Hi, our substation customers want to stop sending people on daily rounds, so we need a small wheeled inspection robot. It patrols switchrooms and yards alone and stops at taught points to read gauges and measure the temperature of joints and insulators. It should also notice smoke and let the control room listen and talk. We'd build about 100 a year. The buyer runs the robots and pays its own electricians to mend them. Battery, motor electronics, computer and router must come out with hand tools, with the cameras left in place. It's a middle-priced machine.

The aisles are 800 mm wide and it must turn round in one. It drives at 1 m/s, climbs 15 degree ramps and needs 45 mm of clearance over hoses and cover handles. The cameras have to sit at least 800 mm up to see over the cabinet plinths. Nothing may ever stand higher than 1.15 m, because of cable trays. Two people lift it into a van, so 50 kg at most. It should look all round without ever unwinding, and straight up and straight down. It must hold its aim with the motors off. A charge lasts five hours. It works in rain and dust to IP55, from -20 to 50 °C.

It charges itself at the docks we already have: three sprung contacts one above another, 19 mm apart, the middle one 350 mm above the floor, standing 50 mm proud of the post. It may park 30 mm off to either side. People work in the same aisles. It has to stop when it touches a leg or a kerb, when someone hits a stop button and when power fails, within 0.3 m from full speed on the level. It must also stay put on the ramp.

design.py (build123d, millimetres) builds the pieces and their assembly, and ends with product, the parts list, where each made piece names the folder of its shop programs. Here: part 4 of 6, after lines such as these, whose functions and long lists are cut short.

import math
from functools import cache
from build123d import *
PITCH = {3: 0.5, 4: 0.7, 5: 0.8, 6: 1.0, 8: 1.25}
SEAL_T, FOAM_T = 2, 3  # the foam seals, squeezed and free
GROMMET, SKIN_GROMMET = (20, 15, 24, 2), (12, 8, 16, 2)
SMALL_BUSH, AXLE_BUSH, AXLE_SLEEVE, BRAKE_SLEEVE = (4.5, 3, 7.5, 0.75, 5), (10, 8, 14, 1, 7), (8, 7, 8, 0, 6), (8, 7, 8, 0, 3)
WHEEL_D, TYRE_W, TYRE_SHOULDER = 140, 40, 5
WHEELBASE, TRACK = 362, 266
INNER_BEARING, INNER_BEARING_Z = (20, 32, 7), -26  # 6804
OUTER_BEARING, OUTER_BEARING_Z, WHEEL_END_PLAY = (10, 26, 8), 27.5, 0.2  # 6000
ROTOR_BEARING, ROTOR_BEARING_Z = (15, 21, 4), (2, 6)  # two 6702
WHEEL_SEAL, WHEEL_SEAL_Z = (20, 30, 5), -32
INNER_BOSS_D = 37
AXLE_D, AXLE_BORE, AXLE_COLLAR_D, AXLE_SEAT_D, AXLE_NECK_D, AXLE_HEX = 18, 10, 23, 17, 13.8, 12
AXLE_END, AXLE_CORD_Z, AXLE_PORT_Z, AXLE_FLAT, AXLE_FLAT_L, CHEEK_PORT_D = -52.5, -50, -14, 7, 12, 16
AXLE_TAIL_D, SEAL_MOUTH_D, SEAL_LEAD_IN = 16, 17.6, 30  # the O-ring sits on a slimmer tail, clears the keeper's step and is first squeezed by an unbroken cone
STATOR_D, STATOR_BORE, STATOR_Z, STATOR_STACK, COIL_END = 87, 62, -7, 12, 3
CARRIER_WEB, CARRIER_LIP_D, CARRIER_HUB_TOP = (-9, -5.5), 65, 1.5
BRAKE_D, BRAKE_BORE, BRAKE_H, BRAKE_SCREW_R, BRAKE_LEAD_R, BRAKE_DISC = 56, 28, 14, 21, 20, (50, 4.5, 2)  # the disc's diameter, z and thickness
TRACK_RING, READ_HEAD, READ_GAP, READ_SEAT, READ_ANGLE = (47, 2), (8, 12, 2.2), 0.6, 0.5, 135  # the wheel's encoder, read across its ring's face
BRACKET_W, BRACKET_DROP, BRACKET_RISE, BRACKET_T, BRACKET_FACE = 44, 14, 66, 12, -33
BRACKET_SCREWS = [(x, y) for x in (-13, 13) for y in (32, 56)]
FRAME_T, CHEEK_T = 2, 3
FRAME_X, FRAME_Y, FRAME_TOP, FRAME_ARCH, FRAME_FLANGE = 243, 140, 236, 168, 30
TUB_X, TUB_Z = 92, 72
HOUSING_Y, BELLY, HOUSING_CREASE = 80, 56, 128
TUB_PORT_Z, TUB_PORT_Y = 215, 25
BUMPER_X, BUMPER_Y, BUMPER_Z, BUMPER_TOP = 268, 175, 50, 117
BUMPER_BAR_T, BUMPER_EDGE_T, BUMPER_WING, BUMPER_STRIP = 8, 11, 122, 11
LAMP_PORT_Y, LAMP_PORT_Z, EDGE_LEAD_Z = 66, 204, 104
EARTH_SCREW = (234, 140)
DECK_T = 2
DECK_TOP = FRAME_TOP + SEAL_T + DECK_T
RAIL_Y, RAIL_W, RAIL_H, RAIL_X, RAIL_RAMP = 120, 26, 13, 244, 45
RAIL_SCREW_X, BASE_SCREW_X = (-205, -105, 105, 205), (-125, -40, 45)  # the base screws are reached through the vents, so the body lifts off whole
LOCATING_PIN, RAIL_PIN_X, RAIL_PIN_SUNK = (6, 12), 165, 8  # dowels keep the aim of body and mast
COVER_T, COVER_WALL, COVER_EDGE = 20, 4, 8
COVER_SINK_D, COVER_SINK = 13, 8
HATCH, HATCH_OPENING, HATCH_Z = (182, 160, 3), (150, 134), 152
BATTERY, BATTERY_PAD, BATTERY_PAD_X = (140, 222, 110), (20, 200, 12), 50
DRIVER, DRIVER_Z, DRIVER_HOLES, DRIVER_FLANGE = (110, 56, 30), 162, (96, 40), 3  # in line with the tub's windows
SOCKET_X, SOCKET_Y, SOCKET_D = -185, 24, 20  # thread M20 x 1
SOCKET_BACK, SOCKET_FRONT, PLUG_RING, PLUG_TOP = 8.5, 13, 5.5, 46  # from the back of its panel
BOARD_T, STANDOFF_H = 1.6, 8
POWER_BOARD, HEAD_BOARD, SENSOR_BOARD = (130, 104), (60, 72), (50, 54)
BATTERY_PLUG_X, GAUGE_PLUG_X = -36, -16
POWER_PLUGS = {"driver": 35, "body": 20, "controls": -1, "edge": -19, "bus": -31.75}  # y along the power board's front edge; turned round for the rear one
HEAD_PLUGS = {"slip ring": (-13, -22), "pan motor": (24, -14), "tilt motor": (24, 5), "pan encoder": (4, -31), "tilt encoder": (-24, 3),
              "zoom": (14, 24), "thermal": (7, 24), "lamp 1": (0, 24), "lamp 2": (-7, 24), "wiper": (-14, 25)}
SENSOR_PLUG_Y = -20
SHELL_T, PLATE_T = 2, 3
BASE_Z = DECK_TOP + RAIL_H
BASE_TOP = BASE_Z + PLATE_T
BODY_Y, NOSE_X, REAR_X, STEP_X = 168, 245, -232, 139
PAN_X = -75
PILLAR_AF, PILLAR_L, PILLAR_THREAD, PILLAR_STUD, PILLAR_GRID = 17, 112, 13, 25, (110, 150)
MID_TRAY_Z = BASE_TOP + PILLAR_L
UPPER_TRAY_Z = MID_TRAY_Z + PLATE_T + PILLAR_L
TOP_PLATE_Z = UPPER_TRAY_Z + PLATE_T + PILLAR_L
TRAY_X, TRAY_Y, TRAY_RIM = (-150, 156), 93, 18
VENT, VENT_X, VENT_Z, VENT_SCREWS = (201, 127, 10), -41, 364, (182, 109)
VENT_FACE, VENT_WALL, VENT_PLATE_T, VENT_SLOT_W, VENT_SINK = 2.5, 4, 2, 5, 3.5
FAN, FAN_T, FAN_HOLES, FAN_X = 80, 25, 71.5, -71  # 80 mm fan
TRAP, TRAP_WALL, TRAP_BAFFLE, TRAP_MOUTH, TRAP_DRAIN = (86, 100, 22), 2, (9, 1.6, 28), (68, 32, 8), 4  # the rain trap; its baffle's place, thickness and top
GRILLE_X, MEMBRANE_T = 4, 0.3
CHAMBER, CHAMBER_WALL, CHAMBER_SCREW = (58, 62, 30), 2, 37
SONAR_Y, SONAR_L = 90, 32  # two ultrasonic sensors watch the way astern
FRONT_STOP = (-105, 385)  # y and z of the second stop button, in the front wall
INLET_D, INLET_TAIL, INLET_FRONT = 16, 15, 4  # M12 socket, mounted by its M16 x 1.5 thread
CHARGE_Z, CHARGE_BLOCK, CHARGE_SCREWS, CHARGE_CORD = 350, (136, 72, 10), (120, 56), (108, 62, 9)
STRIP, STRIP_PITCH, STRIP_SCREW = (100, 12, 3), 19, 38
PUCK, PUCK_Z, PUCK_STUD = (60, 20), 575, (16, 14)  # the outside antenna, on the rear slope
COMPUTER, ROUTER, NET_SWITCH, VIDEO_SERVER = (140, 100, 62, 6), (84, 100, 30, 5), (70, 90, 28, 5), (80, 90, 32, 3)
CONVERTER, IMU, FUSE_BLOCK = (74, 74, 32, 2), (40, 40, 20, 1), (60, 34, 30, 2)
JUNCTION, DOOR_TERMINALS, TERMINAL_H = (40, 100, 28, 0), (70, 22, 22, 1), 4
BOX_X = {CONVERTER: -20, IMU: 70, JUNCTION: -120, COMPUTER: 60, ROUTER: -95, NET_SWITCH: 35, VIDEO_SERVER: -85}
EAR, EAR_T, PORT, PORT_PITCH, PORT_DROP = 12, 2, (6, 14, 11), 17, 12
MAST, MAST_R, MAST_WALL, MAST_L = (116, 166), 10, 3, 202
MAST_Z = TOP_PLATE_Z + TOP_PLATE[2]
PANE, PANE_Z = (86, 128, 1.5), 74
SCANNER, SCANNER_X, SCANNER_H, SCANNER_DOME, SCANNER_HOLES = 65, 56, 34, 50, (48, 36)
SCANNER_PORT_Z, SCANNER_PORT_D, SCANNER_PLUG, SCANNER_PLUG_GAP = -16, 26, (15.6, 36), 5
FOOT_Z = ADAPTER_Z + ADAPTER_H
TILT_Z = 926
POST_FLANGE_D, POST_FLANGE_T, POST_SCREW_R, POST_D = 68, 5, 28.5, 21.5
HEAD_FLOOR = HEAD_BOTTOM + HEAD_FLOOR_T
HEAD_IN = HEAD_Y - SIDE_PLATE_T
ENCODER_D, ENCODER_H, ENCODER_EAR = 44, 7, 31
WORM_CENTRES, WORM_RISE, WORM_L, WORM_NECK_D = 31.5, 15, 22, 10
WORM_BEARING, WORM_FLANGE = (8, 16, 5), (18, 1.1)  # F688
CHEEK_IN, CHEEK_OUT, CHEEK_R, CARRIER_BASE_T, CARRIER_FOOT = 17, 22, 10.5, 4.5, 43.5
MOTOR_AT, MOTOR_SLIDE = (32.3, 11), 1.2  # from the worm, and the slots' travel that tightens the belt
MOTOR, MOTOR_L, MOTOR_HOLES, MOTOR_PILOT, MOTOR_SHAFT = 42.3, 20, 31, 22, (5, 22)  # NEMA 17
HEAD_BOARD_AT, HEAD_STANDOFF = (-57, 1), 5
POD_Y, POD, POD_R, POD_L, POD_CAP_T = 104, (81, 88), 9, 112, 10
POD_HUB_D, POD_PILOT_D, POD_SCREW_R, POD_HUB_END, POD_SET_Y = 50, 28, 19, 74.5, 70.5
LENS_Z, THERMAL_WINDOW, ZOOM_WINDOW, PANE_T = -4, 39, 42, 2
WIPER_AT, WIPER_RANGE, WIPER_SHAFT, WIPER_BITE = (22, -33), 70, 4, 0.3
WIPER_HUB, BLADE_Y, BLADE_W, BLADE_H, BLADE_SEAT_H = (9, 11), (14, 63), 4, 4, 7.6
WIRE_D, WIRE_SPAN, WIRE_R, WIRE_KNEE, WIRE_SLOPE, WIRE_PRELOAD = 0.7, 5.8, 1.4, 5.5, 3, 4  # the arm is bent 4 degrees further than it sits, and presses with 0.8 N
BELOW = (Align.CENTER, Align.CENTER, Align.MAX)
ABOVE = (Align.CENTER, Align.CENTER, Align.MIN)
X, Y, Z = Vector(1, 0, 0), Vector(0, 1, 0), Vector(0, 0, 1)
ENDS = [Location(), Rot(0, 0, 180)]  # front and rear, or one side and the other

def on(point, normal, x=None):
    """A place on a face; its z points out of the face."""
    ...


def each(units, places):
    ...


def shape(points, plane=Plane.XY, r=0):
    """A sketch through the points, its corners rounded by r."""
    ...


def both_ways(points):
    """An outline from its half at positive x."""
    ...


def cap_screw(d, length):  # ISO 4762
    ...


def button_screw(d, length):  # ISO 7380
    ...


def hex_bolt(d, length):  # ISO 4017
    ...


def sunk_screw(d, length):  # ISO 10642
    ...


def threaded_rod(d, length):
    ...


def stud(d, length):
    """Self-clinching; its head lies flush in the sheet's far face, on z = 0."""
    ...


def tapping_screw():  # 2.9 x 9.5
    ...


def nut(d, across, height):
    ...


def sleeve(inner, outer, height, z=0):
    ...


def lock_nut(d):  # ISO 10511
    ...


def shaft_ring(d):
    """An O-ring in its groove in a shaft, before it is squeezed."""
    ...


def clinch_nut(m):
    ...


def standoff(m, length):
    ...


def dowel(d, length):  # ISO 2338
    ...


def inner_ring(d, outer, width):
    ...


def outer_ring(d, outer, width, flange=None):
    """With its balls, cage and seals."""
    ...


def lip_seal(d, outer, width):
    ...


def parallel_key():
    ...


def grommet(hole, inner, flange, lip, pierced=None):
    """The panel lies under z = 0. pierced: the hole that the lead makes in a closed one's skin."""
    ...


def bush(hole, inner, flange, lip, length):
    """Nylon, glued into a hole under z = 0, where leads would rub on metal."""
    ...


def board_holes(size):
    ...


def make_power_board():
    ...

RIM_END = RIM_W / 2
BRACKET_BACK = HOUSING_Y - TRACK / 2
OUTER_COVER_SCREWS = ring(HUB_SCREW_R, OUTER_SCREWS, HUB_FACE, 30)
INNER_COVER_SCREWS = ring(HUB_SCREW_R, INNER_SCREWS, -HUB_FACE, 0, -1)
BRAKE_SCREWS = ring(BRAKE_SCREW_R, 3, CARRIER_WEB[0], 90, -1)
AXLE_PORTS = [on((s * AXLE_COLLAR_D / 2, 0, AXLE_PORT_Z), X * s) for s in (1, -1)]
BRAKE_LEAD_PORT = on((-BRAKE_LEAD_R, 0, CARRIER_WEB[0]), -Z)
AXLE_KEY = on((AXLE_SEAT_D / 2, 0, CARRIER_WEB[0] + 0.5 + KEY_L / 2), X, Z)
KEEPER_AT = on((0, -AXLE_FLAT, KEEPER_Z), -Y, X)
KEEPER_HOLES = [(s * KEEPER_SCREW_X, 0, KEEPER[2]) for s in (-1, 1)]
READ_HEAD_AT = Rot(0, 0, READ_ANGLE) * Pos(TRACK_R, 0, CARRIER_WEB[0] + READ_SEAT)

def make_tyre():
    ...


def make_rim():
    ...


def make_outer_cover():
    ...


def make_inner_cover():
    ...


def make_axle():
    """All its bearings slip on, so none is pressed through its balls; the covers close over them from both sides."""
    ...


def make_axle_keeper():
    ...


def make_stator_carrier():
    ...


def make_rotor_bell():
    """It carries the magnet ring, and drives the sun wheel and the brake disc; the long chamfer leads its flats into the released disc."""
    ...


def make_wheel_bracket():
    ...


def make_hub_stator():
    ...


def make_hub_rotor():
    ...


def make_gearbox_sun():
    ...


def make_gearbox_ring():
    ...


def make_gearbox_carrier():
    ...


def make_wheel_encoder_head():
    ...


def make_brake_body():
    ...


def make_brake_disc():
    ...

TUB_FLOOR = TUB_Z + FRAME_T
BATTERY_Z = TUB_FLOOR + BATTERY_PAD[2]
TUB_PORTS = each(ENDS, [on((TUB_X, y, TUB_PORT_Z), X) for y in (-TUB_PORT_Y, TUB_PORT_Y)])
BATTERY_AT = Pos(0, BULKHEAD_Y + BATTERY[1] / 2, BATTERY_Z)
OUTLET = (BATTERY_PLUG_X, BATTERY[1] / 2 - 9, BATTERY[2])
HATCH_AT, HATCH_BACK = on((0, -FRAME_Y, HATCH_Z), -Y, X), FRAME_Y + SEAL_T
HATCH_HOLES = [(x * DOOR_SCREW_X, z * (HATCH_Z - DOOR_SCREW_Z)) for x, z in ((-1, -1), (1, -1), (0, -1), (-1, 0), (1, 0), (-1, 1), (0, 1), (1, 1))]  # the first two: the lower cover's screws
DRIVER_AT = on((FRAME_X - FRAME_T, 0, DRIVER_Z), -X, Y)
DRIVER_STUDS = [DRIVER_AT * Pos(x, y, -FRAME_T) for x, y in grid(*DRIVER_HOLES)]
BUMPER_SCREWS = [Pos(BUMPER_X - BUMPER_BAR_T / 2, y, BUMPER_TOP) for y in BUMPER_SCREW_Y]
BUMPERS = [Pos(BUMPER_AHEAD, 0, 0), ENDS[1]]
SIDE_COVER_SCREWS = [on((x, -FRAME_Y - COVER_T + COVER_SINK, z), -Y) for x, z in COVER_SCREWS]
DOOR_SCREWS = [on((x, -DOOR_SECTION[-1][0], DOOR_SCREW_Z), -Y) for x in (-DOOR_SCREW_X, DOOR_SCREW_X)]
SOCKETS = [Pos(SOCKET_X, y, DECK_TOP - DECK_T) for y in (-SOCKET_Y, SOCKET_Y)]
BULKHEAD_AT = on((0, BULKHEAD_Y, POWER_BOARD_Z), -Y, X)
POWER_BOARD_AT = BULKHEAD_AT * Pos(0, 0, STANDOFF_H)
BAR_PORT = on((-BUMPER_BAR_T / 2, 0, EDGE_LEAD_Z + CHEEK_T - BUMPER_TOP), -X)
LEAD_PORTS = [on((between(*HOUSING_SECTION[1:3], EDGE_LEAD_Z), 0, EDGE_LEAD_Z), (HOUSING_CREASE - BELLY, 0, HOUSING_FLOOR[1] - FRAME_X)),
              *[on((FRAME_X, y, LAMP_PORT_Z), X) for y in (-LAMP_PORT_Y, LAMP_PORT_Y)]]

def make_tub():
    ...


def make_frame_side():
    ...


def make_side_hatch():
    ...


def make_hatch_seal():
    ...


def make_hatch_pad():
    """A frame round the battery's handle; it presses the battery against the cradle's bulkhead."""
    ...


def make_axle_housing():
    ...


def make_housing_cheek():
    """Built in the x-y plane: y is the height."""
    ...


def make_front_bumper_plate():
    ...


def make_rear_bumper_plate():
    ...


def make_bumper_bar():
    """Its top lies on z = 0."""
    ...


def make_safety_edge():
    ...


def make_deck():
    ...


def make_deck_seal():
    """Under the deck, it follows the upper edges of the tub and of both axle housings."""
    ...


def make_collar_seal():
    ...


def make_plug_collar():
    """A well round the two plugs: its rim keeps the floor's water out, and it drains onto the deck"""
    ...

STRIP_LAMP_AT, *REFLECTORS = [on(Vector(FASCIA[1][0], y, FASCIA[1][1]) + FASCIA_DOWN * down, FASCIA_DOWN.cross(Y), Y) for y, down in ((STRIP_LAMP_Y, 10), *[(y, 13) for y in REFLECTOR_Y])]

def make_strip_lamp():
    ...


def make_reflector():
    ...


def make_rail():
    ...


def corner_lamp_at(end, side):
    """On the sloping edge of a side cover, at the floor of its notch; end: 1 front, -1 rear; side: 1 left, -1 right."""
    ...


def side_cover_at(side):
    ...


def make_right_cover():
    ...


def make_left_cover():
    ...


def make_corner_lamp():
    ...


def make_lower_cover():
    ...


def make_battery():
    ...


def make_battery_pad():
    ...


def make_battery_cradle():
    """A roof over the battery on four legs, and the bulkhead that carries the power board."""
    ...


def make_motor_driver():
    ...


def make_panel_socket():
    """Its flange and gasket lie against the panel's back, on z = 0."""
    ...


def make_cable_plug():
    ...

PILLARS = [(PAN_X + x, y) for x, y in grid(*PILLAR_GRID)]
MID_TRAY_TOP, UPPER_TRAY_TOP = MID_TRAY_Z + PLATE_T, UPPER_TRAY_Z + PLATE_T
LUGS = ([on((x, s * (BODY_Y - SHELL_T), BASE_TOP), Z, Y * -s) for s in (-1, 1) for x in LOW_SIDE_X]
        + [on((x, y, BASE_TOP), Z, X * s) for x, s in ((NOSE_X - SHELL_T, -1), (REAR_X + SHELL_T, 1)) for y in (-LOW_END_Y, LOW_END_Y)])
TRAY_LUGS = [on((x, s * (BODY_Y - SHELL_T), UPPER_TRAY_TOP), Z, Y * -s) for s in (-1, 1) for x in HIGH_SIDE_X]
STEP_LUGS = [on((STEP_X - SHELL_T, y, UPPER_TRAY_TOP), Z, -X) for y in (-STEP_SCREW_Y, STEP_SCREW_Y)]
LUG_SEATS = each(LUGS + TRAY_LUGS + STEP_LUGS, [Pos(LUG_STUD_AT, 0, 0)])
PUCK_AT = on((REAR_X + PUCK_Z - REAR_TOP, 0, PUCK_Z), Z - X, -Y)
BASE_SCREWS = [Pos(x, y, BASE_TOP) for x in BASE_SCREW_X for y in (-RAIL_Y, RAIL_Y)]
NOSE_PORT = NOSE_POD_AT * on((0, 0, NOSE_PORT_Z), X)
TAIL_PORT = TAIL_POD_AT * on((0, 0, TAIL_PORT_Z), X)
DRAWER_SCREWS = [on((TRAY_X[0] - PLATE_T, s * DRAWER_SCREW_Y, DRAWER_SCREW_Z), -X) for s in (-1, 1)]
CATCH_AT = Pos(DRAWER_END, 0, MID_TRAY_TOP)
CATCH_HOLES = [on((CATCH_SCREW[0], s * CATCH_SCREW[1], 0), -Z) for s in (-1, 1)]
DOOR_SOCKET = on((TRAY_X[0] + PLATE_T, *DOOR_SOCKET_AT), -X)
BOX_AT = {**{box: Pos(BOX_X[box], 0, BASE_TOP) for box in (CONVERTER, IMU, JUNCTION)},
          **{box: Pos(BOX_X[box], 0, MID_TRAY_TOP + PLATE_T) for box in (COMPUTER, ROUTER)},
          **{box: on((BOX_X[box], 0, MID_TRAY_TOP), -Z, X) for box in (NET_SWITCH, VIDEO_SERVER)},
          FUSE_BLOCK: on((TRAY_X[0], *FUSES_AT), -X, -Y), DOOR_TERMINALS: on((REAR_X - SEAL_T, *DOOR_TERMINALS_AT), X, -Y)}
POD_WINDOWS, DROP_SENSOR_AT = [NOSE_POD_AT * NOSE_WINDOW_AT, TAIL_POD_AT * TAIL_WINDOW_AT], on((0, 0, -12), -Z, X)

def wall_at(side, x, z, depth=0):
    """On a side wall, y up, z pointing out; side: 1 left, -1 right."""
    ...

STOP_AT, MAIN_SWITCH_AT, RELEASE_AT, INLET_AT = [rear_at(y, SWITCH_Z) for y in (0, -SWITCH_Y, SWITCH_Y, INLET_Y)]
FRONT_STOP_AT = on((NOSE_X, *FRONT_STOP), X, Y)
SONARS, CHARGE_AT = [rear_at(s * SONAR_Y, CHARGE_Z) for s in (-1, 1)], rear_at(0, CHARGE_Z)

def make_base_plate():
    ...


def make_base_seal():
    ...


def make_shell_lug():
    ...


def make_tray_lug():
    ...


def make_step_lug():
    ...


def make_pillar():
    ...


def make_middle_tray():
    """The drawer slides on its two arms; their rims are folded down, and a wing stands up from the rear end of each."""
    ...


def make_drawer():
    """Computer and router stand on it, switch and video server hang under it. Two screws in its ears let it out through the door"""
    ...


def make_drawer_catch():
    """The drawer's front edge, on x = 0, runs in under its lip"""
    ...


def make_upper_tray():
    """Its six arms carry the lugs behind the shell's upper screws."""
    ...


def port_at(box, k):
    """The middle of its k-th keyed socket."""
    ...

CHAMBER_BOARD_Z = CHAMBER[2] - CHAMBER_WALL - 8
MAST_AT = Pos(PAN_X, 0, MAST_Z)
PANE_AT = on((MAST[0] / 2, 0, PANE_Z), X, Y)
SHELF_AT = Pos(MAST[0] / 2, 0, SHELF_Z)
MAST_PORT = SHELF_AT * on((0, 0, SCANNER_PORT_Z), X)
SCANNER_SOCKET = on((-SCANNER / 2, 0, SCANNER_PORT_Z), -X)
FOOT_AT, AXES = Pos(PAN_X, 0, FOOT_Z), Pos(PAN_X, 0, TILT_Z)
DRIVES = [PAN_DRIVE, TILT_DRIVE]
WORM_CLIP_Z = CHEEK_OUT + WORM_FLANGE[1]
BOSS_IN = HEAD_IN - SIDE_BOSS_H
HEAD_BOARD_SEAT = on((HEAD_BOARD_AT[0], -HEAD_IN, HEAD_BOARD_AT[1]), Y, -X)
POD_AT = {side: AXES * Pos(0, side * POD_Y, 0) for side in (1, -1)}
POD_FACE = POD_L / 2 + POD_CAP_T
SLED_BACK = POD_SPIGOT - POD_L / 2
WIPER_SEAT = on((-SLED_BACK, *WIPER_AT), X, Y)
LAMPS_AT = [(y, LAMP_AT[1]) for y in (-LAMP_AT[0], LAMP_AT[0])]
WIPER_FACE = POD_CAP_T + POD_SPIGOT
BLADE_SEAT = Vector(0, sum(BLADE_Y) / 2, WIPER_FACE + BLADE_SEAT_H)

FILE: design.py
def make_blade_holder():
    """It is bonded to the arm while the blade lies flat on the glass."""
    (heel, tip), (_, middle, seat), base = BLADE_Y, BLADE_SEAT, WIPER_FACE + BLADE_H
    with BuildPart() as holder:
        with Locations((0, middle, base)):
            Box(BLADE_W, tip - heel, 2, align=ABOVE)
            Box(WIRE_SPAN - 2 * WIRE_R, 5, seat - base + 1.2, align=ABOVE)
        with Locations((0, heel + 4, base)):  # this runs between the arm's legs, and keeps the blade in line
            Box(WIRE_SPAN - WIRE_D - 0.6, 3, seat - base + 2.4, align=ABOVE)
        with BuildSketch(Plane.YZ):
            with Locations((middle, seat + 1)):
                SlotCenterToCenter(2, WIRE_D + 0.2, rotation=90)
        extrude(amount=BLADE_W, both=True, mode=Mode.SUBTRACT)
    return holder.part


def make_wiper_blade():
    """Its lip is drawn straight; the window bends it over."""
    section = both_ways([(0.3, -WIPER_BITE), (0.4, 1.5), (BLADE_W / 2, 2.5), (BLADE_W / 2, BLADE_H)])
    with BuildPart() as blade:
        extrude(shape(section, Plane((0, BLADE_Y[0], WIPER_FACE), x_dir=X, z_dir=-Y)), BLADE_Y[1] - BLADE_Y[0], dir=Y)
    return blade.part


# ---------------------------------------------------------------- places
WHEELS = [on((x * WHEELBASE / 2, s * TRACK / 2, WHEEL_D / 2), Y * s, X * -s) for s in (-1, 1) for x in (1, -1)]
WHEEL_NAMES = ["front right wheel", "rear right wheel", "front left wheel", "rear left wheel"]
CHEEK_WHEELS = [WHEELS[k] for k in (0, 2, 3, 1)]  # in the order of the housing cheeks
HERE, OVER = [Location()], Rot(180, 0, 0)
SIDES = (-1, 1)
VENTS = [wall_at(s, VENT_X, VENT_Z) for s in SIDES]

VENT_COVERS = [at * Pos(0, 0, SEAL_T + VENT_PLATE_T) for at in VENTS]
TRAPS = [on((FAN_X, s * (BODY_Y + SEAL_T), VENT_Z), Y * -s, X * s) for s in SIDES]
FANS = each(TRAPS, [Pos(0, 0, TRAP[2])])
CHAMBER_AT = wall_at(1, GRILLE_X, VENT_Z, -SEAL_T) * OVER
SPEAKER_AT, MIC_AT = [wall_at(-1, GRILLE_X, VENT_Z + z, -SEAL_T) * OVER for z in (0, CHAMBER_SCREW)]
HATCHES = each(ENDS, [HATCH_AT * Pos(0, 0, SEAL_T)])
SENSOR_BOARD_AT = CHAMBER_AT * Pos(0, 0, CHAMBER_BOARD_Z) * OVER
SCANNER_AT = MAST_AT * SHELF_AT * Pos(SCANNER_X, 0, 0)
PODS = [POD_AT[1], POD_AT[-1]]  # zoom camera on the left, thermal camera on the right
ZOOM_CAP, THERMAL_CAP = [pod * on((POD_L / 2, 0, 0), X, Y) for pod in PODS]
WORM_SEATS = [Pos(0, 0, WORM_CLIP_Z - WORM_BEARING[2]), OVER * Pos(0, 0, WORM_CLIP_Z - WORM_BEARING[2])]
TILT_SEATS = [AXES * end * on((0, BOSS_IN, 0), Y) for end in ENDS]
ENCODERS = [AXES * Pos(0, 0, HEAD_FLOOR), AXES * on((0, -BOSS_IN, 0), Y, -X)]
HEAD_BOARD_PLACE = AXES * HEAD_BOARD_SEAT * Pos(0, 0, HEAD_STANDOFF)
WIPER = PODS[0] * WIPER_SEAT
PLACES = {}


def copies(name, piece, places):
    PLACES[name] = places
    return [place * piece for place in places]


def over_holes(size, z=BOARD_T):
    return [Pos(x, y, z) for x, y in board_holes(size)]


def make_hex_standoff():
    with BuildPart() as standoff:
        add(nut(3, 4.7, HEAD_STANDOFF))
        with Locations((0, 0, 0.4)):
            Cylinder(1.5, 4.4, align=BELOW)
    return standoff.part


def behind(screws, grip):
    """Places for nuts, so far under the heads of these screws."""
    return [at * Pos(0, 0, -grip) * OVER for at in PLACES[screws]]


def every(*names):
    return [f"{name}-{k + 1}" for name in names for k in range(len(PLACES[name]))]


def share(k, of, *names):
    """The copies of these pieces that belong to the k-th of several like units."""
    return [copy for name in names for n in [len(PLACES[name]) // of] for copy in every(name)[k * n:(k + 1) * n]]


def box_fixings(name, *boxes):
    """The studs or nuts of these boxes."""
    return [copy for box in boxes for copy in share(list(BOX_AT).index(box), len(BOX_AT), name)]


def place_of(copy):
    name, _, number = copy.rpartition("-")
    return PLACES[name][int(number) - 1]


def xyz(v):
    return [round(c, 4) for c in v]


def put(what, way=None, travel=60):
    what = [what] if isinstance(what, str) else what
    return {"put": what, "from": xyz(way), "travel": travel} if way else {"put": what}


def fit(what, travel=30, sign=1):
    """Steps that bring each copy in along its own z; those that come the same way go together."""
    ways = {}
    for copy in what:
        ways.setdefault(tuple(xyz(place_of(copy).z_axis.direction * sign)), []).append(copy)
    return [put(group, way, travel) for way, group in ways.items()]


def unit(name, steps, way=None, travel=100):
    """What is built aside, and then put in."""
    return [{"group": name, "steps": steps}, put("@" + name, way, travel)]


def thread(d, at, length, male=False, pitch=None):
    """A thread that runs into the face at this place."""
    return {"male": male, "d": d, "pitch": pitch or PITCH[d], "from": xyz(at.position), "to": xyz((at * Pos(0, 0, -length)).position)}


def made(folder, material, finish, **more):
    return {"folder": folder, "material": material, "finish": finish, **more}


def bought(name, material, finish, grams, **more):
    return {"bought": name, "material": material, "finish": finish, "grams": grams, **more}


def screw(name, finish="stainless steel"):
    return {"bought": name, "finish": finish}


def wheel_steps(k):
    one = lambda *names: share(k, 4, *names)
    out, side = WHEELS[k].z_axis.direction, WHEELS[k].x_axis.direction
    bearing = lambda name, n=0: [one(f"{name} bearing inner ring")[n], one(f"{name} bearing outer ring")[n]]
    stator = [put(one("Stator carrier")), put(one("Hub stator"), out, 30), put(one("Brake body", "Brake disc"), out, 30), *fit(one("Brake screw") + one("Brake lead sleeve")), put(one("Wheel encoder head"), -out, 20)]
    rotor = [put(one("Rotor bell")), put(bearing("Rotor", 1), -out, 20), put(bearing("Rotor"), -out, 20), put(one("Hub rotor"), -out, 30)]
    inner = [put(one("Inner cover")), put(bearing("Inner"), out, 20), put(one("Wheel encoder ring"), out, 20), put(one("Wheel seal"), -out, 20)]
    rim = [put(one("Rim")), put(one("Tyre"), out, 50), *unit(f"inner cover {k + 1}", inner, -out, 30), *fit(one("Inner cover screw"))]
    outer = [put(one("Outer cover")), put(bearing("Outer"), -out, 30)]
    # The brake is released by its lead while the rotor goes in, so its disc finds the flats
    steps = [put(one("Axle")), put(one("Axle key"), side, 10), *fit(one("Axle sleeve", "Axle bush"), 12), *unit(f"stator {k + 1}", stator, out, 50), *unit(f"rotor {k + 1}", rotor, out, 50),
             put(one("Gearbox sun", "Gearbox ring", "Gearbox carrier"), out, 30), *unit(f"rim {k + 1}", rim, -out, 80), *unit(f"outer cover {k + 1}", outer, out, 30),
             *fit(one("Outer cover screw")), put(one("Axle O-ring"), -out, 10)]
    return [*unit(WHEEL_NAMES[k], steps, out, 70), *fit(one("Axle keeper"), 15), *fit(one("Keeper screw"), 20)]


def drive_steps(k):
    one = lambda *names: share(k, 2, *names)
    along = DRIVES[k].z_axis.direction
    steps = [put(one("Worm carrier")), {"put": one("Stepper motor", "Stepper shaft"), "path": [xyz(along * -24), xyz(DRIVES[k].y_axis.direction * 50)]}, *fit(one("Motor screw")), put(one("Worm"), along, 80)]
    for n, way in enumerate((along, -along)):
        steps += [put([one("Worm bearing inner ring")[n], one("Worm bearing outer ring")[n]], way, 30), put(one("Worm circlip")[n], way, 25)]
    belt = [put(one("Worm pulley", "Motor pulley")), {"put": one("Timing belt"), "in_place": "wound"}]
    return [*steps, *unit(f"belt drive {k + 1}", belt, along, 25), *fit(one("Worm pulley screw", "Motor pulley screw"), 8)]


def pod_steps(k, camera_name, front):
    one = lambda *names: share(k, 2, *names)
    out = Y * (1 - 2 * k)
    tube = [put(one("Pod tube")), put(one("Pod hub"), -out, 20), *fit(one("Pod hub screw")), put(one("Stop pin"), -out, 15)]
    rear = [put(one("Rear cap")), put(one("Pod gasket")[0], X, 10), put(one("Camera sled"), X, 20), *fit(one("Sled screw, thread lock"), 15), put(camera_name, Z, 70), *fit(one("Camera screw, thread lock"))]
    return [put(one("Shaft O-ring"), out, 20), *unit(f"pod tube {k + 1}", tube, out, 30), *fit(one("Pod set screw"), 50), *unit(f"pod back {k + 1}", rear, -X, 130),
            *unit(f"pod front {k + 1}", [*front, put(one("Pod gasket")[1], -X, 50), *fit(one("Tie rod, thread lock"))], X, 140), *fit(one("Tie nut"))]


def lug_steps(which):
    lugs, nuts, washers, lock_nuts = [[every(*names)[k] for k in which] for names in (("Shell lug", "Tray lug", "Step lug"), ["Shell nut"], ["Lug washer"], ["Lug nut"])]
    return [*[step for one, its_nut in zip(lugs, nuts) for step in unit(one.lower(), [put(one), *fit([its_nut], 10)], Z, 30)], *fit(washers), *fit(lock_nuts)]


def vent_steps(k, plate_name, fittings):
    one = lambda *names: share(k, 2, *names)
    out = Y * SIDES[k]
    plate = [put(plate_name), put(one("Vent seal", "Rain trap"), -out), put(one("Fan"), -out), *fit(one("Fan screw"), 60), *fit(one("Fan nut")), *fittings]
    return [*unit(f"vent plate {k + 1}", plate, out), *unit(f"vent cover {k + 1}", [put(one("Vent cover")), put(one("Filter mat"), -out)], out)]


# ---------------------------------------------------------------- cables
POWER, SIGNAL, DATA = "red rubber", "black rubber", "blue rubber"
BEND = 3.2  # radius, in diameters


def lead(d, finish, corners, bodies=("chassis",)):
    """A cable from corner to corner, each one rounded; the last of the bodies carries all further corners."""
    corners = [Vector(p) for p in corners]
    ways = [(b - a).normalized() for a, b in zip(corners, corners[1:])]
    through = []
    for k, (corner, before, after) in enumerate(zip(corners, ways[:1] + ways, ways + ways[-1:])):
        back = BEND * d * math.tan(math.radians(before.get_angle(after) / 2))
        stations = [(corner - before * back, before), (corner + after * back, after)] if back > 0.1 else [(corner, before)]
        through += [[bodies[min(k, len(bodies) - 1)], xyz(point), xyz(way)] for point, way in stations]
    return {"d": d, "finish": finish, "through": through}


def moved(place, points):
    return [(place * Pos(p)).position for p in points]


DRIVER_PLUG_X = FRAME_X - FRAME_T - DRIVER[2] - 8


def wheel_leads():
    """Three phases of 0.75 mm2, Hall sensors, encoder and brake: in at the axle's ports, along its bore, then up to the driver."""
    z, coil, web = AXLE_PORT_Z, STATOR_D / 2 - 7, CARRIER_WEB[0]
    starts = [*[(1.8, POWER, [(coil, y, web - 1.9), (AXLE_COLLAR_D, y, z + 1.4), (1.9, y, z + 1.4)]) for y in (-1.9, 0, 1.9)],
              (2.4, SIGNAL, [(-coil, -9, web - 2.2), (-AXLE_COLLAR_D, -1.9, z + 0.9), (-1.5, -1.9, z + 0.9)]),
              (2.2, SIGNAL, [(-19, 10.5, z + 1), (-19, 1.9, z + 1), (-1.5, 1.9, z + 1)]),
              (1.8, SIGNAL, [(-BRAKE_LEAD_R, 0, CARRIER_WEB[1] + 0.5), (-BRAKE_LEAD_R, 0, z + 2.4), (-0.1, 0, z + 2.4)])]
    for wheel in WHEELS:
        end, side = [math.copysign(1, c) for c in tuple(wheel.position)[:2]]
        for k, (d, finish, start) in enumerate(starts):
            way = moved(wheel, [*start, (*start[-1][:2], 40 - 3 * k - TRACK / 2)])
            yield lead(d, finish, [*way, (way[-1].X, way[-1].Y, DRIVER_Z), (end * DRIVER_PLUG_X, side * (40 - 3 * k), DRIVER_Z)])


def chassis_leads():
    y, z, edge = TUB_PORT_Y, TUB_PORT_Z, POWER_BOARD[0] / 2 - 4
    on_board = lambda a, b: (POWER_BOARD_AT * Pos(a, b, BOARD_T + 4)).position
    to_driver = lambda s: [(FRAME_X + 7, s * LAMP_PORT_Y, LAMP_PORT_Z), (DRIVER_PLUG_X - 12, s * LAMP_PORT_Y, LAMP_PORT_Z), (DRIVER_PLUG_X - 12, s * 16, DRIVER_Z), (DRIVER_PLUG_X, s * 16, DRIVER_Z)]

    def port(e, plug, y, z):
        """From the power board, up beside the battery and over it to a port of the tub; e: 1 front, -1 rear."""
        start, bend = [on_board(e * x, e * POWER_PLUGS[plug]) for x in (edge, edge + 20)]
        return [start, bend, (bend.X, bend.Y + (POWER_PLUGS["driver"] - POWER_PLUGS[plug]) / 3, z), (e * (TUB_X - 38), e * y, z), (e * (TUB_X + 20), e * y, z)]

    for d, finish, x in ((4.5, POWER, BATTERY_PLUG_X + 3.6), (4.5, SIGNAL, BATTERY_PLUG_X - 3.6), (3, DATA, GAUGE_PLUG_X)):  # two wires of 6 mm2, and the gauge
        outlet, inlet = (BATTERY_AT * Pos(x, OUTLET[1] - 4, OUTLET[2] + 12)).position, on_board(x, POWER_BOARD[1] / 2 - 4)
        yield lead(d, finish, [outlet, (inlet.X, inlet.Y, outlet.Z), inlet])
    for end, bumper, e in zip(ENDS, BUMPERS, (1, -1)):
        yield lead(6, POWER, port(e, "driver", y + 3, z - 3) + moved(end, [(DRIVER_PLUG_X - 35, 9, DRIVER_Z), (DRIVER_PLUG_X, 9, DRIVER_Z)]))
        yield lead(4, SIGNAL, port(e, "bus", -y - 3, z - 3) + moved(end, [(DRIVER_PLUG_X - 35, -9, DRIVER_Z), (DRIVER_PLUG_X, -9, DRIVER_Z)]))
        yield lead(2.5, SIGNAL, port(e, "edge", 3 - y, z - 4) + moved(end, [(TUB_X + 40, 0, 150), *moved(LEAD_PORTS[0], [(0, 0, -25), (0, 0, 9)])]) + moved(bumper, [(BUMPER_X - 18, 0, EDGE_LEAD_Z), (BUMPER_X, 0, EDGE_LEAD_Z)]))
        for side in SIDES:
            lamp = corner_lamp_at(e, side).position
            back = Vector(lamp.X - 2 * e, lamp.Y, lamp.Z - 0.5)
            yield lead(1.8, SIGNAL, [back, (back.X, side * (FRAME_Y - 14), back.Z), *moved(end, [(FRAME_X + 7, e * side * (FRAME_Y - 45), LAMP_PORT_Z), *to_driver(e * side)])])
    yield lead(1.8, SIGNAL, [*moved(STRIP_LAMP_AT, [(0, 0, 0), (0, 0, -10)]), (FRAME_X + 7, -40, LAMP_PORT_Z), *to_driver(-1)])
    for at, plug, finish in zip(SOCKETS, ("body", "controls"), (POWER, SIGNAL)):
        x, side, panel = at.position
        yield lead(6, finish, [*port(-1, plug, -side, z + 3.5), (x + 50, side, z - 35), (x, side, z - 35), (x, side, panel - SOCKET_BACK)])


def socket_of(box, k, out=0):
    """A point so far out from a box's k-th socket."""
    return (BOX_AT[box] * port_at(box, k) * Pos(-PORT[0] / 2 - out, 0, 0)).position


def terminal_of(box, x, y, out=0):
    return (BOX_AT[box] * Pos(x, y, box[2] + TERMINAL_H + out)).position


def level(point, z):
    return Vector(point.X, point.Y, z)


def out_of(box, k, out, z):
    """From a socket straight out, then up or down to this level."""
    return [socket_of(box, k), socket_of(box, k, out), level(socket_of(box, k, out), z)]


def from_junction(x, y, z):
    return [terminal_of(JUNCTION, x, y), level(terminal_of(JUNCTION, x, y), z)]


def body_leads():
    low, high, over, outside = BASE_TOP + 44, UPPER_TRAY_Z - 22, socket_of(COMPUTER, 0).Z, TRAY_Y + 11  # levels over the floor's boxes, the drawer's and the router; y beside the tray
    slip_ring = FOOT_Z - POST_FLANGE_T - 34
    up_mast = lambda x, y, z=high: [(PAN_X + x, y, z), (PAN_X + x, y, slip_ring)]
    lidar = lambda y: [(PAN_X + 8, y, MAST_Z + 40), (PAN_X + 21, y, MAST_Z + 100), *[at + Y * y for at in moved(SCANNER_AT * SCANNER_SOCKET, [(0, 0, SCANNER_PLUG_GAP + SCANNER_PLUG[1] + x) for x in (19, 0)])]]
    to_computer = lambda k, out=25: [socket_of(COMPUTER, k, out), socket_of(COMPUTER, k)]
    fused = lambda way, y: [at := socket_of(FUSE_BLOCK, 1) + Vector(3.5 * (way % 2 - 0.5), 0, 4 * (way // 2 - 1)), Vector(at.X, y, at.Z)]

    # Each of the three round plugs has one cable, and the junction block shares out its cores
    for at, finish in zip(SOCKETS, (POWER, SIGNAL)):
        tail = at.position + Z * PLUG_TOP
        yield lead(6, finish, [tail, level(tail, low + 8), *from_junction(-10, tail.Y, low + 8)[::-1]])
    back = moved(DOOR_SOCKET, [(0, 0, -SOCKET_BACK), (0, 0, -SOCKET_BACK - 27)])
    yield lead(8, SIGNAL, [*back, level(back[1], low + 16), *from_junction(back[1].X - BOX_X[JUNCTION], 42, low + 16)[::-1]])
    yield lead(4.5, POWER, from_junction(10, 8.5, low + 6) + out_of(CONVERTER, 1, 16, low + 6)[::-1])
    yield lead(4.5, POWER, out_of(CONVERTER, 0, 16, low + 18) + out_of(FUSE_BLOCK, 0, 17, low + 18)[::-1])
    yield lead(3, POWER, [*from_junction(10, -30, low + 22), (PAN_X - 28, -outside, low + 22), (PAN_X - 28, -outside, high), *up_mast(0, -6)])
    yield lead(3, SIGNAL, [*from_junction(10, -42, low + 12), (PAN_X - 35, -outside, low + 12), (PAN_X - 35, -outside, over), *to_computer(2, 97)])
    yield lead(2.5, SIGNAL, from_junction(10, 18, low - 2) + out_of(IMU, 0, 9, low - 2)[::-1])
    yield lead(2.5, SIGNAL, [*moved(POD_WINDOWS[0] * DROP_SENSOR_AT, [(0, 0, 10)]), *moved(NOSE_PORT, [(0, 0, 13), (0, 0, -25)]), (TRAY_X[1], -16, low), *from_junction(10, -16, low)[::-1]])
    yield lead(3, SIGNAL, [*moved(FRONT_STOP_AT, [(0, 0, -47), (0, 0, -65)]), (NOSE_X - 65, FRONT_STOP[0], low), (TRAY_X[1], -23, low), *from_junction(10, -23, low)[::-1]])
    for side in SIDES:
        fan = side * (BODY_Y + SEAL_T - TRAP[2] - FAN_T / 2)
        yield lead(2, POWER, [*from_junction(0, side * 44, low), (FAN_X, fan, low), (FAN_X, fan, VENT_Z - FAN / 2)])

    # The fuse block's six ways
    yield lead(3, POWER, [*(way := fused(0, -42)), level(way[1], low + 3), *from_junction(-10, -42, low + 3)[::-1]])
    for k, (box, port) in enumerate(((ROUTER, 0), (VIDEO_SERVER, 2)), 1):
        end = socket_of(box, port)
        yield lead(3, POWER, [*(way := fused(k, end.Y)), level(way[1], end.Z), end])
    yield lead(3, POWER, [*fused(3, socket_of(COMPUTER, 1).Y), *to_computer(1, 40)])
    yield lead(3, POWER, [*(way := fused(4, -5)), *up_mast(-4, -5, way[1].Z)])
    yield lead(3, POWER, [*fused(5, -12), (PAN_X + 8, -3, high), *lidar(-3)])

    # These four stay on the drawer
    to_switch = lambda k, out, z: out_of(NET_SWITCH, k, out, z)[::-1]
    under = MID_TRAY_TOP - VIDEO_SERVER[2] - 14
    yield lead(4, DATA, [*to_computer(3, 14)[::-1], socket_of(NET_SWITCH, 1, 24), socket_of(NET_SWITCH, 1)])
    yield lead(4, DATA, out_of(ROUTER, 1, 14, over - 6) + to_switch(3, 33, over - 6))
    yield lead(4, DATA, out_of(VIDEO_SERVER, 1, 14, under) + to_switch(2, 27, under))
    yield lead(3, POWER, [at - Y * 4 for at in out_of(VIDEO_SERVER, 2, 11, under + 3)] + to_switch(4, 27, under + 3))

    # These are unplugged from the drawer at the door
    yield lead(4, DATA, [*to_computer(4, 40)[::-1], (PAN_X + 8, 3, UPPER_TRAY_Z - 10), *lidar(3)])
    yield lead(4.5, SIGNAL, out_of(VIDEO_SERVER, 0, 32, high + 6) + up_mast(-5, 3, high + 6))
    yield lead(4.5, SIGNAL, [*moved(PUCK_AT, [(0, 0, -PUCK_STUD[1]), (0, 0, -PUCK_STUD[1] - 12)]), socket_of(ROUTER, 4, 33), socket_of(ROUTER, 4)])
    for side in SIDES:
        antenna = (MAST_AT * PANE_AT * Pos(side * 20, -20, -PANE[2] - 1)).position
        yield lead(1.8, SIGNAL, [*out_of(ROUTER, 2 + (side > 0), 8, over + 12), (PAN_X, side * 11, over + 12), (PAN_X, side * 11, antenna.Z), antenna])
    beside = lambda side, z, k: [(GRILLE_X, side * outside, z), (GRILLE_X, side * outside, over), (socket_of(COMPUTER, k, 25).X, side * outside, over), *to_computer(k)]
    yield lead(3.4, SIGNAL, moved(SENSOR_BOARD_AT, [(0, y, BOARD_T + 1.7) for y in (SENSOR_PLUG_Y, low - VENT_Z)]) + beside(1, low, 5))
    for at, depth in ((SPEAKER_AT, 16), (MIC_AT, 4.5)):
        yield lead(2, SIGNAL, moved(at, [(0, 0, depth)]) + beside(-1, at.position.Z, 0))


def door_leads():
    """All end on the door's terminals. One loom leaves them for the door's plug, with a loop that lets the door stand 200 mm off."""
    def to_terminals(d, finish, start, x, out=18, y=0):
        turn = terminal_of(DOOR_TERMINALS, x, y, out)
        return lead(d, finish, [*start, (turn.X, start[-1].Y, start[-1].Z), turn, terminal_of(DOOR_TERMINALS, x, y)])

    tail = lambda at, depth: moved(at, [(0, 0, -depth)])
    yield to_terminals(3, SIGNAL, tail(STOP_AT, 47), -12, 30, -4)
    yield to_terminals(3, SIGNAL, tail(MAIN_SWITCH_AT, 32), 20, y=-4)
    yield to_terminals(3, SIGNAL, tail(RELEASE_AT, 32), -28, y=-4)
    yield to_terminals(5, POWER, tail(INLET_AT, INLET_TAIL), 28, y=-4)
    for k in (-1, 0, 1):
        yield to_terminals(2.6, POWER, tail(CHARGE_AT * Pos(STRIP_SCREW, k * STRIP_PITCH), 7), 18 - 4 * k, 14 - 4 * k, 4)
    for at, x in zip(SONARS, (28, -28)):
        yield to_terminals(2.5, SIGNAL, tail(at, SONAR_L), x, y=4)
    sensor = moved(POD_WINDOWS[1] * DROP_SENSOR_AT, [(0, 0, 10)]) + moved(TAIL_PORT, [(0, 0, 7)])
    yield to_terminals(2.5, SIGNAL, sensor, -12, 9, 4)
    plug = moved(DOOR_SOCKET, [(0, 0, PLUG_TOP + 26), (0, 0, PLUG_TOP)])
    yield lead(8, SIGNAL, [*out_of(DOOR_TERMINALS, 0, 26, CHARGE_Z + 24), level(plug[0], CHARGE_Z + 24), *plug])


def head_leads():
    board = HEAD_STANDOFF + BOARD_T - HEAD_IN
    inside = lambda d, finish, corners: lead(d, finish, moved(AXES, corners), ["head"])
    plug = lambda name, level: [(HEAD_BOARD_AT[0] - HEAD_PLUGS[name][0], y, HEAD_BOARD_AT[1] + HEAD_PLUGS[name][1]) for y in (level, board)]
    yield inside(4, SIGNAL, [(0, 0, FOOT_Z + 4 - TILT_Z), (0, 0, -21), (0, -27, -21), *plug("slip ring", -27)])
    yield inside(3, POWER, [(-72, CHEEK_IN - MOTOR_L, -20), (-72, -14, -20), *plug("pan motor", -30)])
    yield inside(3, POWER, [(-72, HEAD_IN - WORM_RISE - MOTOR_AT[1] - MOTOR / 2, 4), (-72, -14, 4), *plug("tilt motor", -30)])
    yield inside(2, SIGNAL, [(-10, -19.6, HEAD_FLOOR + 3.5), (-17, -33, HEAD_FLOOR + 3.5), (-61, -33, HEAD_FLOOR + 8), *plug("pan encoder", -33)])
    yield inside(2, SIGNAL, [(-17, ENCODER_H - 0.5 - BOSS_IN, 4), (-17, -27, 4), *plug("tilt encoder", -27)])
    turn = POD_HUB_END + 4  # these leads pass the tilt shaft with bare crimped contacts, and get their keyed housings under the lid
    camera = lambda s: [(-53, s * turn, 8), (-53, s * POD_Y, 8), (-42, s * POD_Y, 8)]
    lamp = lambda y, z: [(0, turn, z), (20, POD_Y + y, z), (POD_FACE - PANE_T - 14.5, POD_Y + y, z)]
    wiper = [(0, turn, WIPER_AT[1] - 2), (0, POD_Y + WIPER_AT[0], WIPER_AT[1] - 2), (-SLED_BACK - 34, POD_Y + WIPER_AT[0], WIPER_AT[1] - 2)]
    ends = [(3.2, 1, -2, 0, camera(1)), (3.2, -1, -2, 0, camera(-1)), (1.6, 1, 0, 2.8, lamp(*LAMPS_AT[0])), (1.6, 1, 2, 2.5, lamp(*LAMPS_AT[1])), (2, 1, 0, -2.6, wiper)]
    for name, (d, side, x, z, end) in zip(("zoom", "thermal", "lamp 1", "lamp 2", "wiper"), ends):  # a slack bow over the tilt shaft, in at its port and out at its ends
        y, top = side * (1.65 if d > 3 else 0), 32 + z
        bow = [*plug(name, -22)[::-1], (-8, y, top), (36 + z, y, top), (36 + z, y, z), (x, y, z), (1, side * turn, z)]
        yield lead(d, SIGNAL, moved(AXES, bow + end), ["head"] * 4 + ["pods"])


if __name__ == "__main__":
    assembly = Compound(children=[
        *copies("Tub", make_tub(), HERE),  # Tub
        *copies("Battery cradle", make_battery_cradle(), HERE),  # Battery cradle
        *copies("Frame side", make_frame_side(), ENDS),  # Frame side
        *copies("Axle housing", make_axle_housing(), ENDS),  # Axle housing
        *copies("Housing cheek", make_housing_cheek(), each(ENDS, [on((0, y, 0), -Y, X) for y in (CHEEK_T - HOUSING_Y, HOUSING_Y)])),  # Housing cheek
        *copies("Earth screw", button_screw(3, 6), each(ENDS, [on((EARTH_SCREW[0], s * HOUSING_Y, EARTH_SCREW[1]), Y * s) for s in SIDES])),  # Earth screw
        *copies("Front bumper plate", make_front_bumper_plate(), HERE),  # Front bumper plate
        *copies("Rear bumper plate", make_rear_bumper_plate(), ENDS[1:]),  # Rear bumper plate
        *copies("Bumper bar", make_bumper_bar(), each(BUMPERS, [Pos(BUMPER_X - BUMPER_BAR_T / 2, 0, BUMPER_TOP - CHEEK_T)])),  # Bumper bar
        *copies("Bumper bush", bush(*SMALL_BUSH), each(PLACES["Bumper bar"], [BAR_PORT])),  # Bumper bush
        *copies("Bumper screw, thread lock", button_screw(4, 10), each(BUMPERS, BUMPER_SCREWS)),  # Bumper screw, thread lock
        *copies("Safety edge", make_safety_edge(), each(BUMPERS, [Pos(BUMPER_X, 0, (BUMPER_Z + BUMPER_TOP) / 2)])),  # Safety edge
        *copies("Grommet", grommet(*GROMMET), [*TUB_PORTS, MAST_AT * MAST_PORT * Pos(0, 0, SHELL_T - MAST_WALL)]),  # Grommet
        *copies("Skin grommet", grommet(*SKIN_GROMMET, pierced=2.5), [*each(ENDS, LEAD_PORTS), NOSE_PORT, TAIL_PORT]),  # Skin grommet
        *copies("Wheel bracket", make_wheel_bracket(), WHEELS),  # Wheel bracket
        *copies("Bracket nut", clinch_nut(6), each(CHEEK_WHEELS, [Pos(x, y, BRACKET_BACK - CHEEK_T) * OVER for x, y in BRACKET_SCREWS])),  # Bracket nut
        *copies("Bracket screw", hex_bolt(6, 20), each(WHEELS, [Pos(x, y, BRACKET_BACK + BRACKET_T) for x, y in BRACKET_SCREWS])),  # Bracket screw
        *copies("Axle", make_axle(), WHEELS),  # Axle
        *copies("Axle sleeve", bush(*AXLE_SLEEVE), each(WHEELS, AXLE_PORTS)),  # Axle sleeve
        *copies("Axle bush", bush(*AXLE_BUSH), each(WHEELS, [on((0, 0, AXLE_END), -Z)])),  # Axle bush
        *copies("Axle O-ring", shaft_ring(AXLE_TAIL_D), each(WHEELS, [Pos(0, 0, AXLE_CORD_Z)])),  # Axle O-ring
        *copies("Axle keeper", make_axle_keeper(), each(WHEELS, [KEEPER_AT])),  # Axle keeper
        *copies("Keeper screw", button_screw(5, 16), each(PLACES["Axle keeper"], [Pos(hole) for hole in KEEPER_HOLES])),  # Keeper screw
        *copies("Axle key", parallel_key(), each(WHEELS, [AXLE_KEY])),  # Axle key
        *copies("Stator carrier", make_stator_carrier(), WHEELS),  # Stator carrier
        *copies("Hub stator", make_hub_stator(), WHEELS),  # Hub stator
        *copies("Hub rotor", make_hub_rotor(), WHEELS),  # Hub rotor
        *copies("Rotor bell", make_rotor_bell(), WHEELS),  # Rotor bell
        *copies("Rotor bearing inner ring", inner_ring(*ROTOR_BEARING), each(WHEELS, [Pos(0, 0, z) for z in ROTOR_BEARING_Z])),  # Rotor bearing inner ring
        *copies("Rotor bearing outer ring", outer_ring(*ROTOR_BEARING), PLACES["Rotor bearing inner ring"]),  # Rotor bearing outer ring
        *copies("Gearbox sun", make_gearbox_sun(), WHEELS),  # Gearbox sun
        *copies("Gearbox ring", make_gearbox_ring(), WHEELS),  # Gearbox ring
        *copies("Gearbox carrier", make_gearbox_carrier(), WHEELS),  # Gearbox carrier
        *copies("Brake body", make_brake_body(), WHEELS),  # Brake body
        *copies("Brake disc", make_brake_disc(), WHEELS),  # Brake disc
        *copies("Brake screw", sunk_screw(3, 8), each(WHEELS, BRAKE_SCREWS)),  # Brake screw
        *copies("Brake lead sleeve", bush(*BRAKE_SLEEVE), each(WHEELS, [BRAKE_LEAD_PORT])),  # Brake lead sleeve
        *copies("Wheel encoder head", make_wheel_encoder_head(), each(WHEELS, [READ_HEAD_AT])),  # Wheel encoder head
        *copies("Wheel encoder ring", sleeve(INNER_BOSS_D + 0.05, *TRACK_RING, -RIM_END), WHEELS),  # Wheel encoder ring
        *copies("Inner bearing inner ring", inner_ring(*INNER_BEARING), each(WHEELS, [Pos(0, 0, INNER_BEARING_Z)])),  # Inner bearing inner ring
        *copies("Inner bearing outer ring", outer_ring(*INNER_BEARING), PLACES["Inner bearing inner ring"]),  # Inner bearing outer ring
        *copies("Outer bearing inner ring", inner_ring(*OUTER_BEARING), each(WHEELS, [Pos(0, 0, OUTER_BEARING_Z)])),  # Outer bearing inner ring
        *copies("Outer bearing outer ring", outer_ring(*OUTER_BEARING), PLACES["Outer bearing inner ring"]),  # Outer bearing outer ring
        *copies("Wheel seal", lip_seal(*WHEEL_SEAL), each(WHEELS, [Pos(0, 0, WHEEL_SEAL_Z)])),  # Wheel seal
        *copies("Inner cover", make_inner_cover(), WHEELS),  # Inner cover
        *copies("Outer cover", make_outer_cover(), WHEELS),  # Outer cover
        *copies("Rim", make_rim(), WHEELS),  # Rim
        *copies("Tyre", make_tyre(), WHEELS),  # Tyre
        *copies("Inner cover screw", sunk_screw(3, 10), each(WHEELS, INNER_COVER_SCREWS)),  # Inner cover screw
        *copies("Outer cover screw", sunk_screw(3, 10), each(WHEELS, OUTER_COVER_SCREWS)),  # Outer cover screw
        *copies("Motor driver", make_motor_driver(), each(ENDS, [DRIVER_AT])),  # Motor driver
        *copies("Driver stud", stud(4, 12), each(ENDS, DRIVER_STUDS)),  # Driver stud
        *copies("Driver nut", lock_nut(4), each(PLACES["Driver stud"], [Pos(0, 0, FRAME_T + DRIVER_FLANGE)])),  # Driver nut

        *copies("Battery pad", make_battery_pad(), [Pos(s * BATTERY_PAD_X, BATTERY_AT.position.Y, TUB_FLOOR) for s in SIDES]),  # Battery pad
        *copies("Battery", make_battery(), [BATTERY_AT]),  # Battery
        *copies("Board standoff", standoff(3, STANDOFF_H), each([BULKHEAD_AT], over_holes(POWER_BOARD, 0))),  # Board standoff
        *copies("Power board", make_power_board(), [POWER_BOARD_AT]),  # Power board
        *copies("Power board screw", cap_screw(3, 6), each([POWER_BOARD_AT], over_holes(POWER_BOARD))),  # Power board screw
        *copies("Hatch standoff", standoff(3, FRAME_T + SEAL_T), each(ENDS, [HATCH_AT * Pos(x, y, -FRAME_T) for x, y in HATCH_HOLES])),  # Hatch standoff
        *copies("Hatch seal", make_hatch_seal(), HATCHES),  # Hatch seal
        *copies("Side hatch", make_side_hatch(), HATCHES),  # Side hatch
        *copies("Hatch pad", make_hatch_pad(), [HATCHES[1] * Pos(0, BATTERY_Z + BATTERY[2] / 2 - HATCH_Z)]),  # Hatch pad
        *copies("Hatch screw", sunk_screw(3, 10), each(HATCHES, [Pos(x, y, HATCH[2]) for x, y in HATCH_HOLES[2:]])),  # Hatch screw
        *copies("Deck standoff", standoff(4, FRAME_T + SEAL_T), each(ENDS, [Pos(x, -RAIL_Y, FRAME_TOP - FRAME_T) for x in RAIL_SCREW_X])),  # Deck standoff
        *copies("Deck seal", make_deck_seal(), [Pos(0, 0, DECK_TOP - DECK_T)]),  # Deck seal
        *copies("Deck", make_deck(), HERE),  # Deck
        *copies("Strip lamp", make_strip_lamp(), [STRIP_LAMP_AT]),  # Strip lamp
        *copies("Reflector", make_reflector(), REFLECTORS),  # Reflector
        *copies("Panel socket", make_panel_socket(), [*SOCKETS, DOOR_SOCKET]),  # Panel socket
        *copies("Socket nut", nut(SOCKET_D, 23, 2), [*each(SOCKETS, [Pos(0, 0, DECK_T)]), DOOR_SOCKET * Pos(0, 0, PLATE_T)]),  # Socket nut
        *copies("Cable plug", make_cable_plug(), PLACES["Panel socket"]),  # Cable plug
        *copies("Plug collar", make_plug_collar(), [Pos(SOCKET_X, 0, DECK_TOP)]),  # Plug collar
        *copies("Collar seal", make_collar_seal(), [Pos(SOCKET_X, 0, BASE_Z - SEAL_T)]),  # Collar seal
        *copies("Rail", make_rail(), [Pos(0, s * RAIL_Y, DECK_TOP) for s in SIDES]),  # Rail
        *copies("Rail screw", sunk_screw(4, 20), [Pos(x, s * RAIL_Y, BASE_Z) for s in SIDES for x in RAIL_SCREW_X]),  # Rail screw
        *copies("Rail dowel", dowel(*LOCATING_PIN), [Pos(RAIL_PIN_X, s * RAIL_Y, BASE_Z - RAIL_PIN_SUNK) for s in SIDES]),  # Rail dowel
        *copies("Right cover", make_right_cover(), [side_cover_at(-1)]),  # Right cover
        *copies("Left cover", make_left_cover(), [side_cover_at(1)]),  # Left cover
        *copies("Side cover screw", button_screw(4, 16), each(ENDS, SIDE_COVER_SCREWS)),  # Side cover screw
        *copies("Side cover nut", clinch_nut(4), behind("Side cover screw", COVER_T - COVER_SINK + FRAME_T)),  # Side cover nut
        *copies("Front lamp", make_corner_lamp(), [corner_lamp_at(1, s) for s in SIDES]),  # Front lamp
        *copies("Rear lamp", make_corner_lamp(), [corner_lamp_at(-1, s) for s in SIDES]),  # Rear lamp
        *copies("Lower cover", make_lower_cover(), ENDS),  # Lower cover
        *copies("Lower cover screw", button_screw(3, 10), each(ENDS, DOOR_SCREWS)),  # Lower cover screw
        *copies("Base plate", make_base_plate(), [Pos(0, 0, BASE_Z)]),  # Base plate
        *copies("Base screw, thread lock", cap_screw(6, 12), BASE_SCREWS),  # Base screw, thread lock
        *copies("Base seal", make_base_seal(), [Pos(0, 0, BASE_TOP)]),  # Base seal
        *copies("Shell lug", make_shell_lug(), LUGS),  # Shell lug
        *copies("Tray lug", make_tray_lug(), TRAY_LUGS),  # Tray lug
        *copies("Step lug", make_step_lug(), STEP_LUGS),  # Step lug
        *copies("Lug stud", stud(5, 16), each(LUG_SEATS, [Pos(0, 0, -PLATE_T)])),  # Lug stud
        *copies("Lug washer", sleeve(5.3, 10, 1), each(LUG_SEATS, [Pos(0, 0, PLATE_T)])),  # Lug washer
        *copies("Lug nut", lock_nut(5), each(LUG_SEATS, [Pos(0, 0, PLATE_T + 1)])),  # Lug nut
        *copies("Pillar", make_pillar(), [Pos(x, y, z - PILLAR_L) for z in (MID_TRAY_Z, UPPER_TRAY_Z, TOP_PLATE_Z) for x, y in PILLARS]),  # Pillar
        *copies("Pillar screw", cap_screw(6, 12), [Pos(x, y, BASE_Z) * OVER for x, y in PILLARS]),  # Pillar screw
        *copies("Pillar stud", threaded_rod(6, PILLAR_STUD), [Pos(x, y, z + (PLATE_T + PILLAR_STUD) / 2) for z in (MID_TRAY_Z, UPPER_TRAY_Z) for x, y in PILLARS]),  # Pillar stud
        *copies("Middle tray", make_middle_tray(), [Pos(0, 0, MID_TRAY_Z)]),  # Middle tray
        *copies("Drawer", make_drawer(), [Pos(0, 0, MID_TRAY_TOP)]),  # Drawer
        *copies("Drawer screw", cap_screw(4, 10), DRAWER_SCREWS),  # Drawer screw
        *copies("Drawer nut", clinch_nut(4), behind("Drawer screw", 2 * PLATE_T)),  # Drawer nut
        *copies("Drawer catch", make_drawer_catch(), [CATCH_AT]),  # Drawer catch
        *copies("Catch screw", tapping_screw(), [CATCH_AT * at * Pos(0, 0, PLATE_T) for at in CATCH_HOLES]),  # Catch screw
        *copies("Upper tray", make_upper_tray(), [Pos(0, 0, UPPER_TRAY_Z)]),  # Upper tray
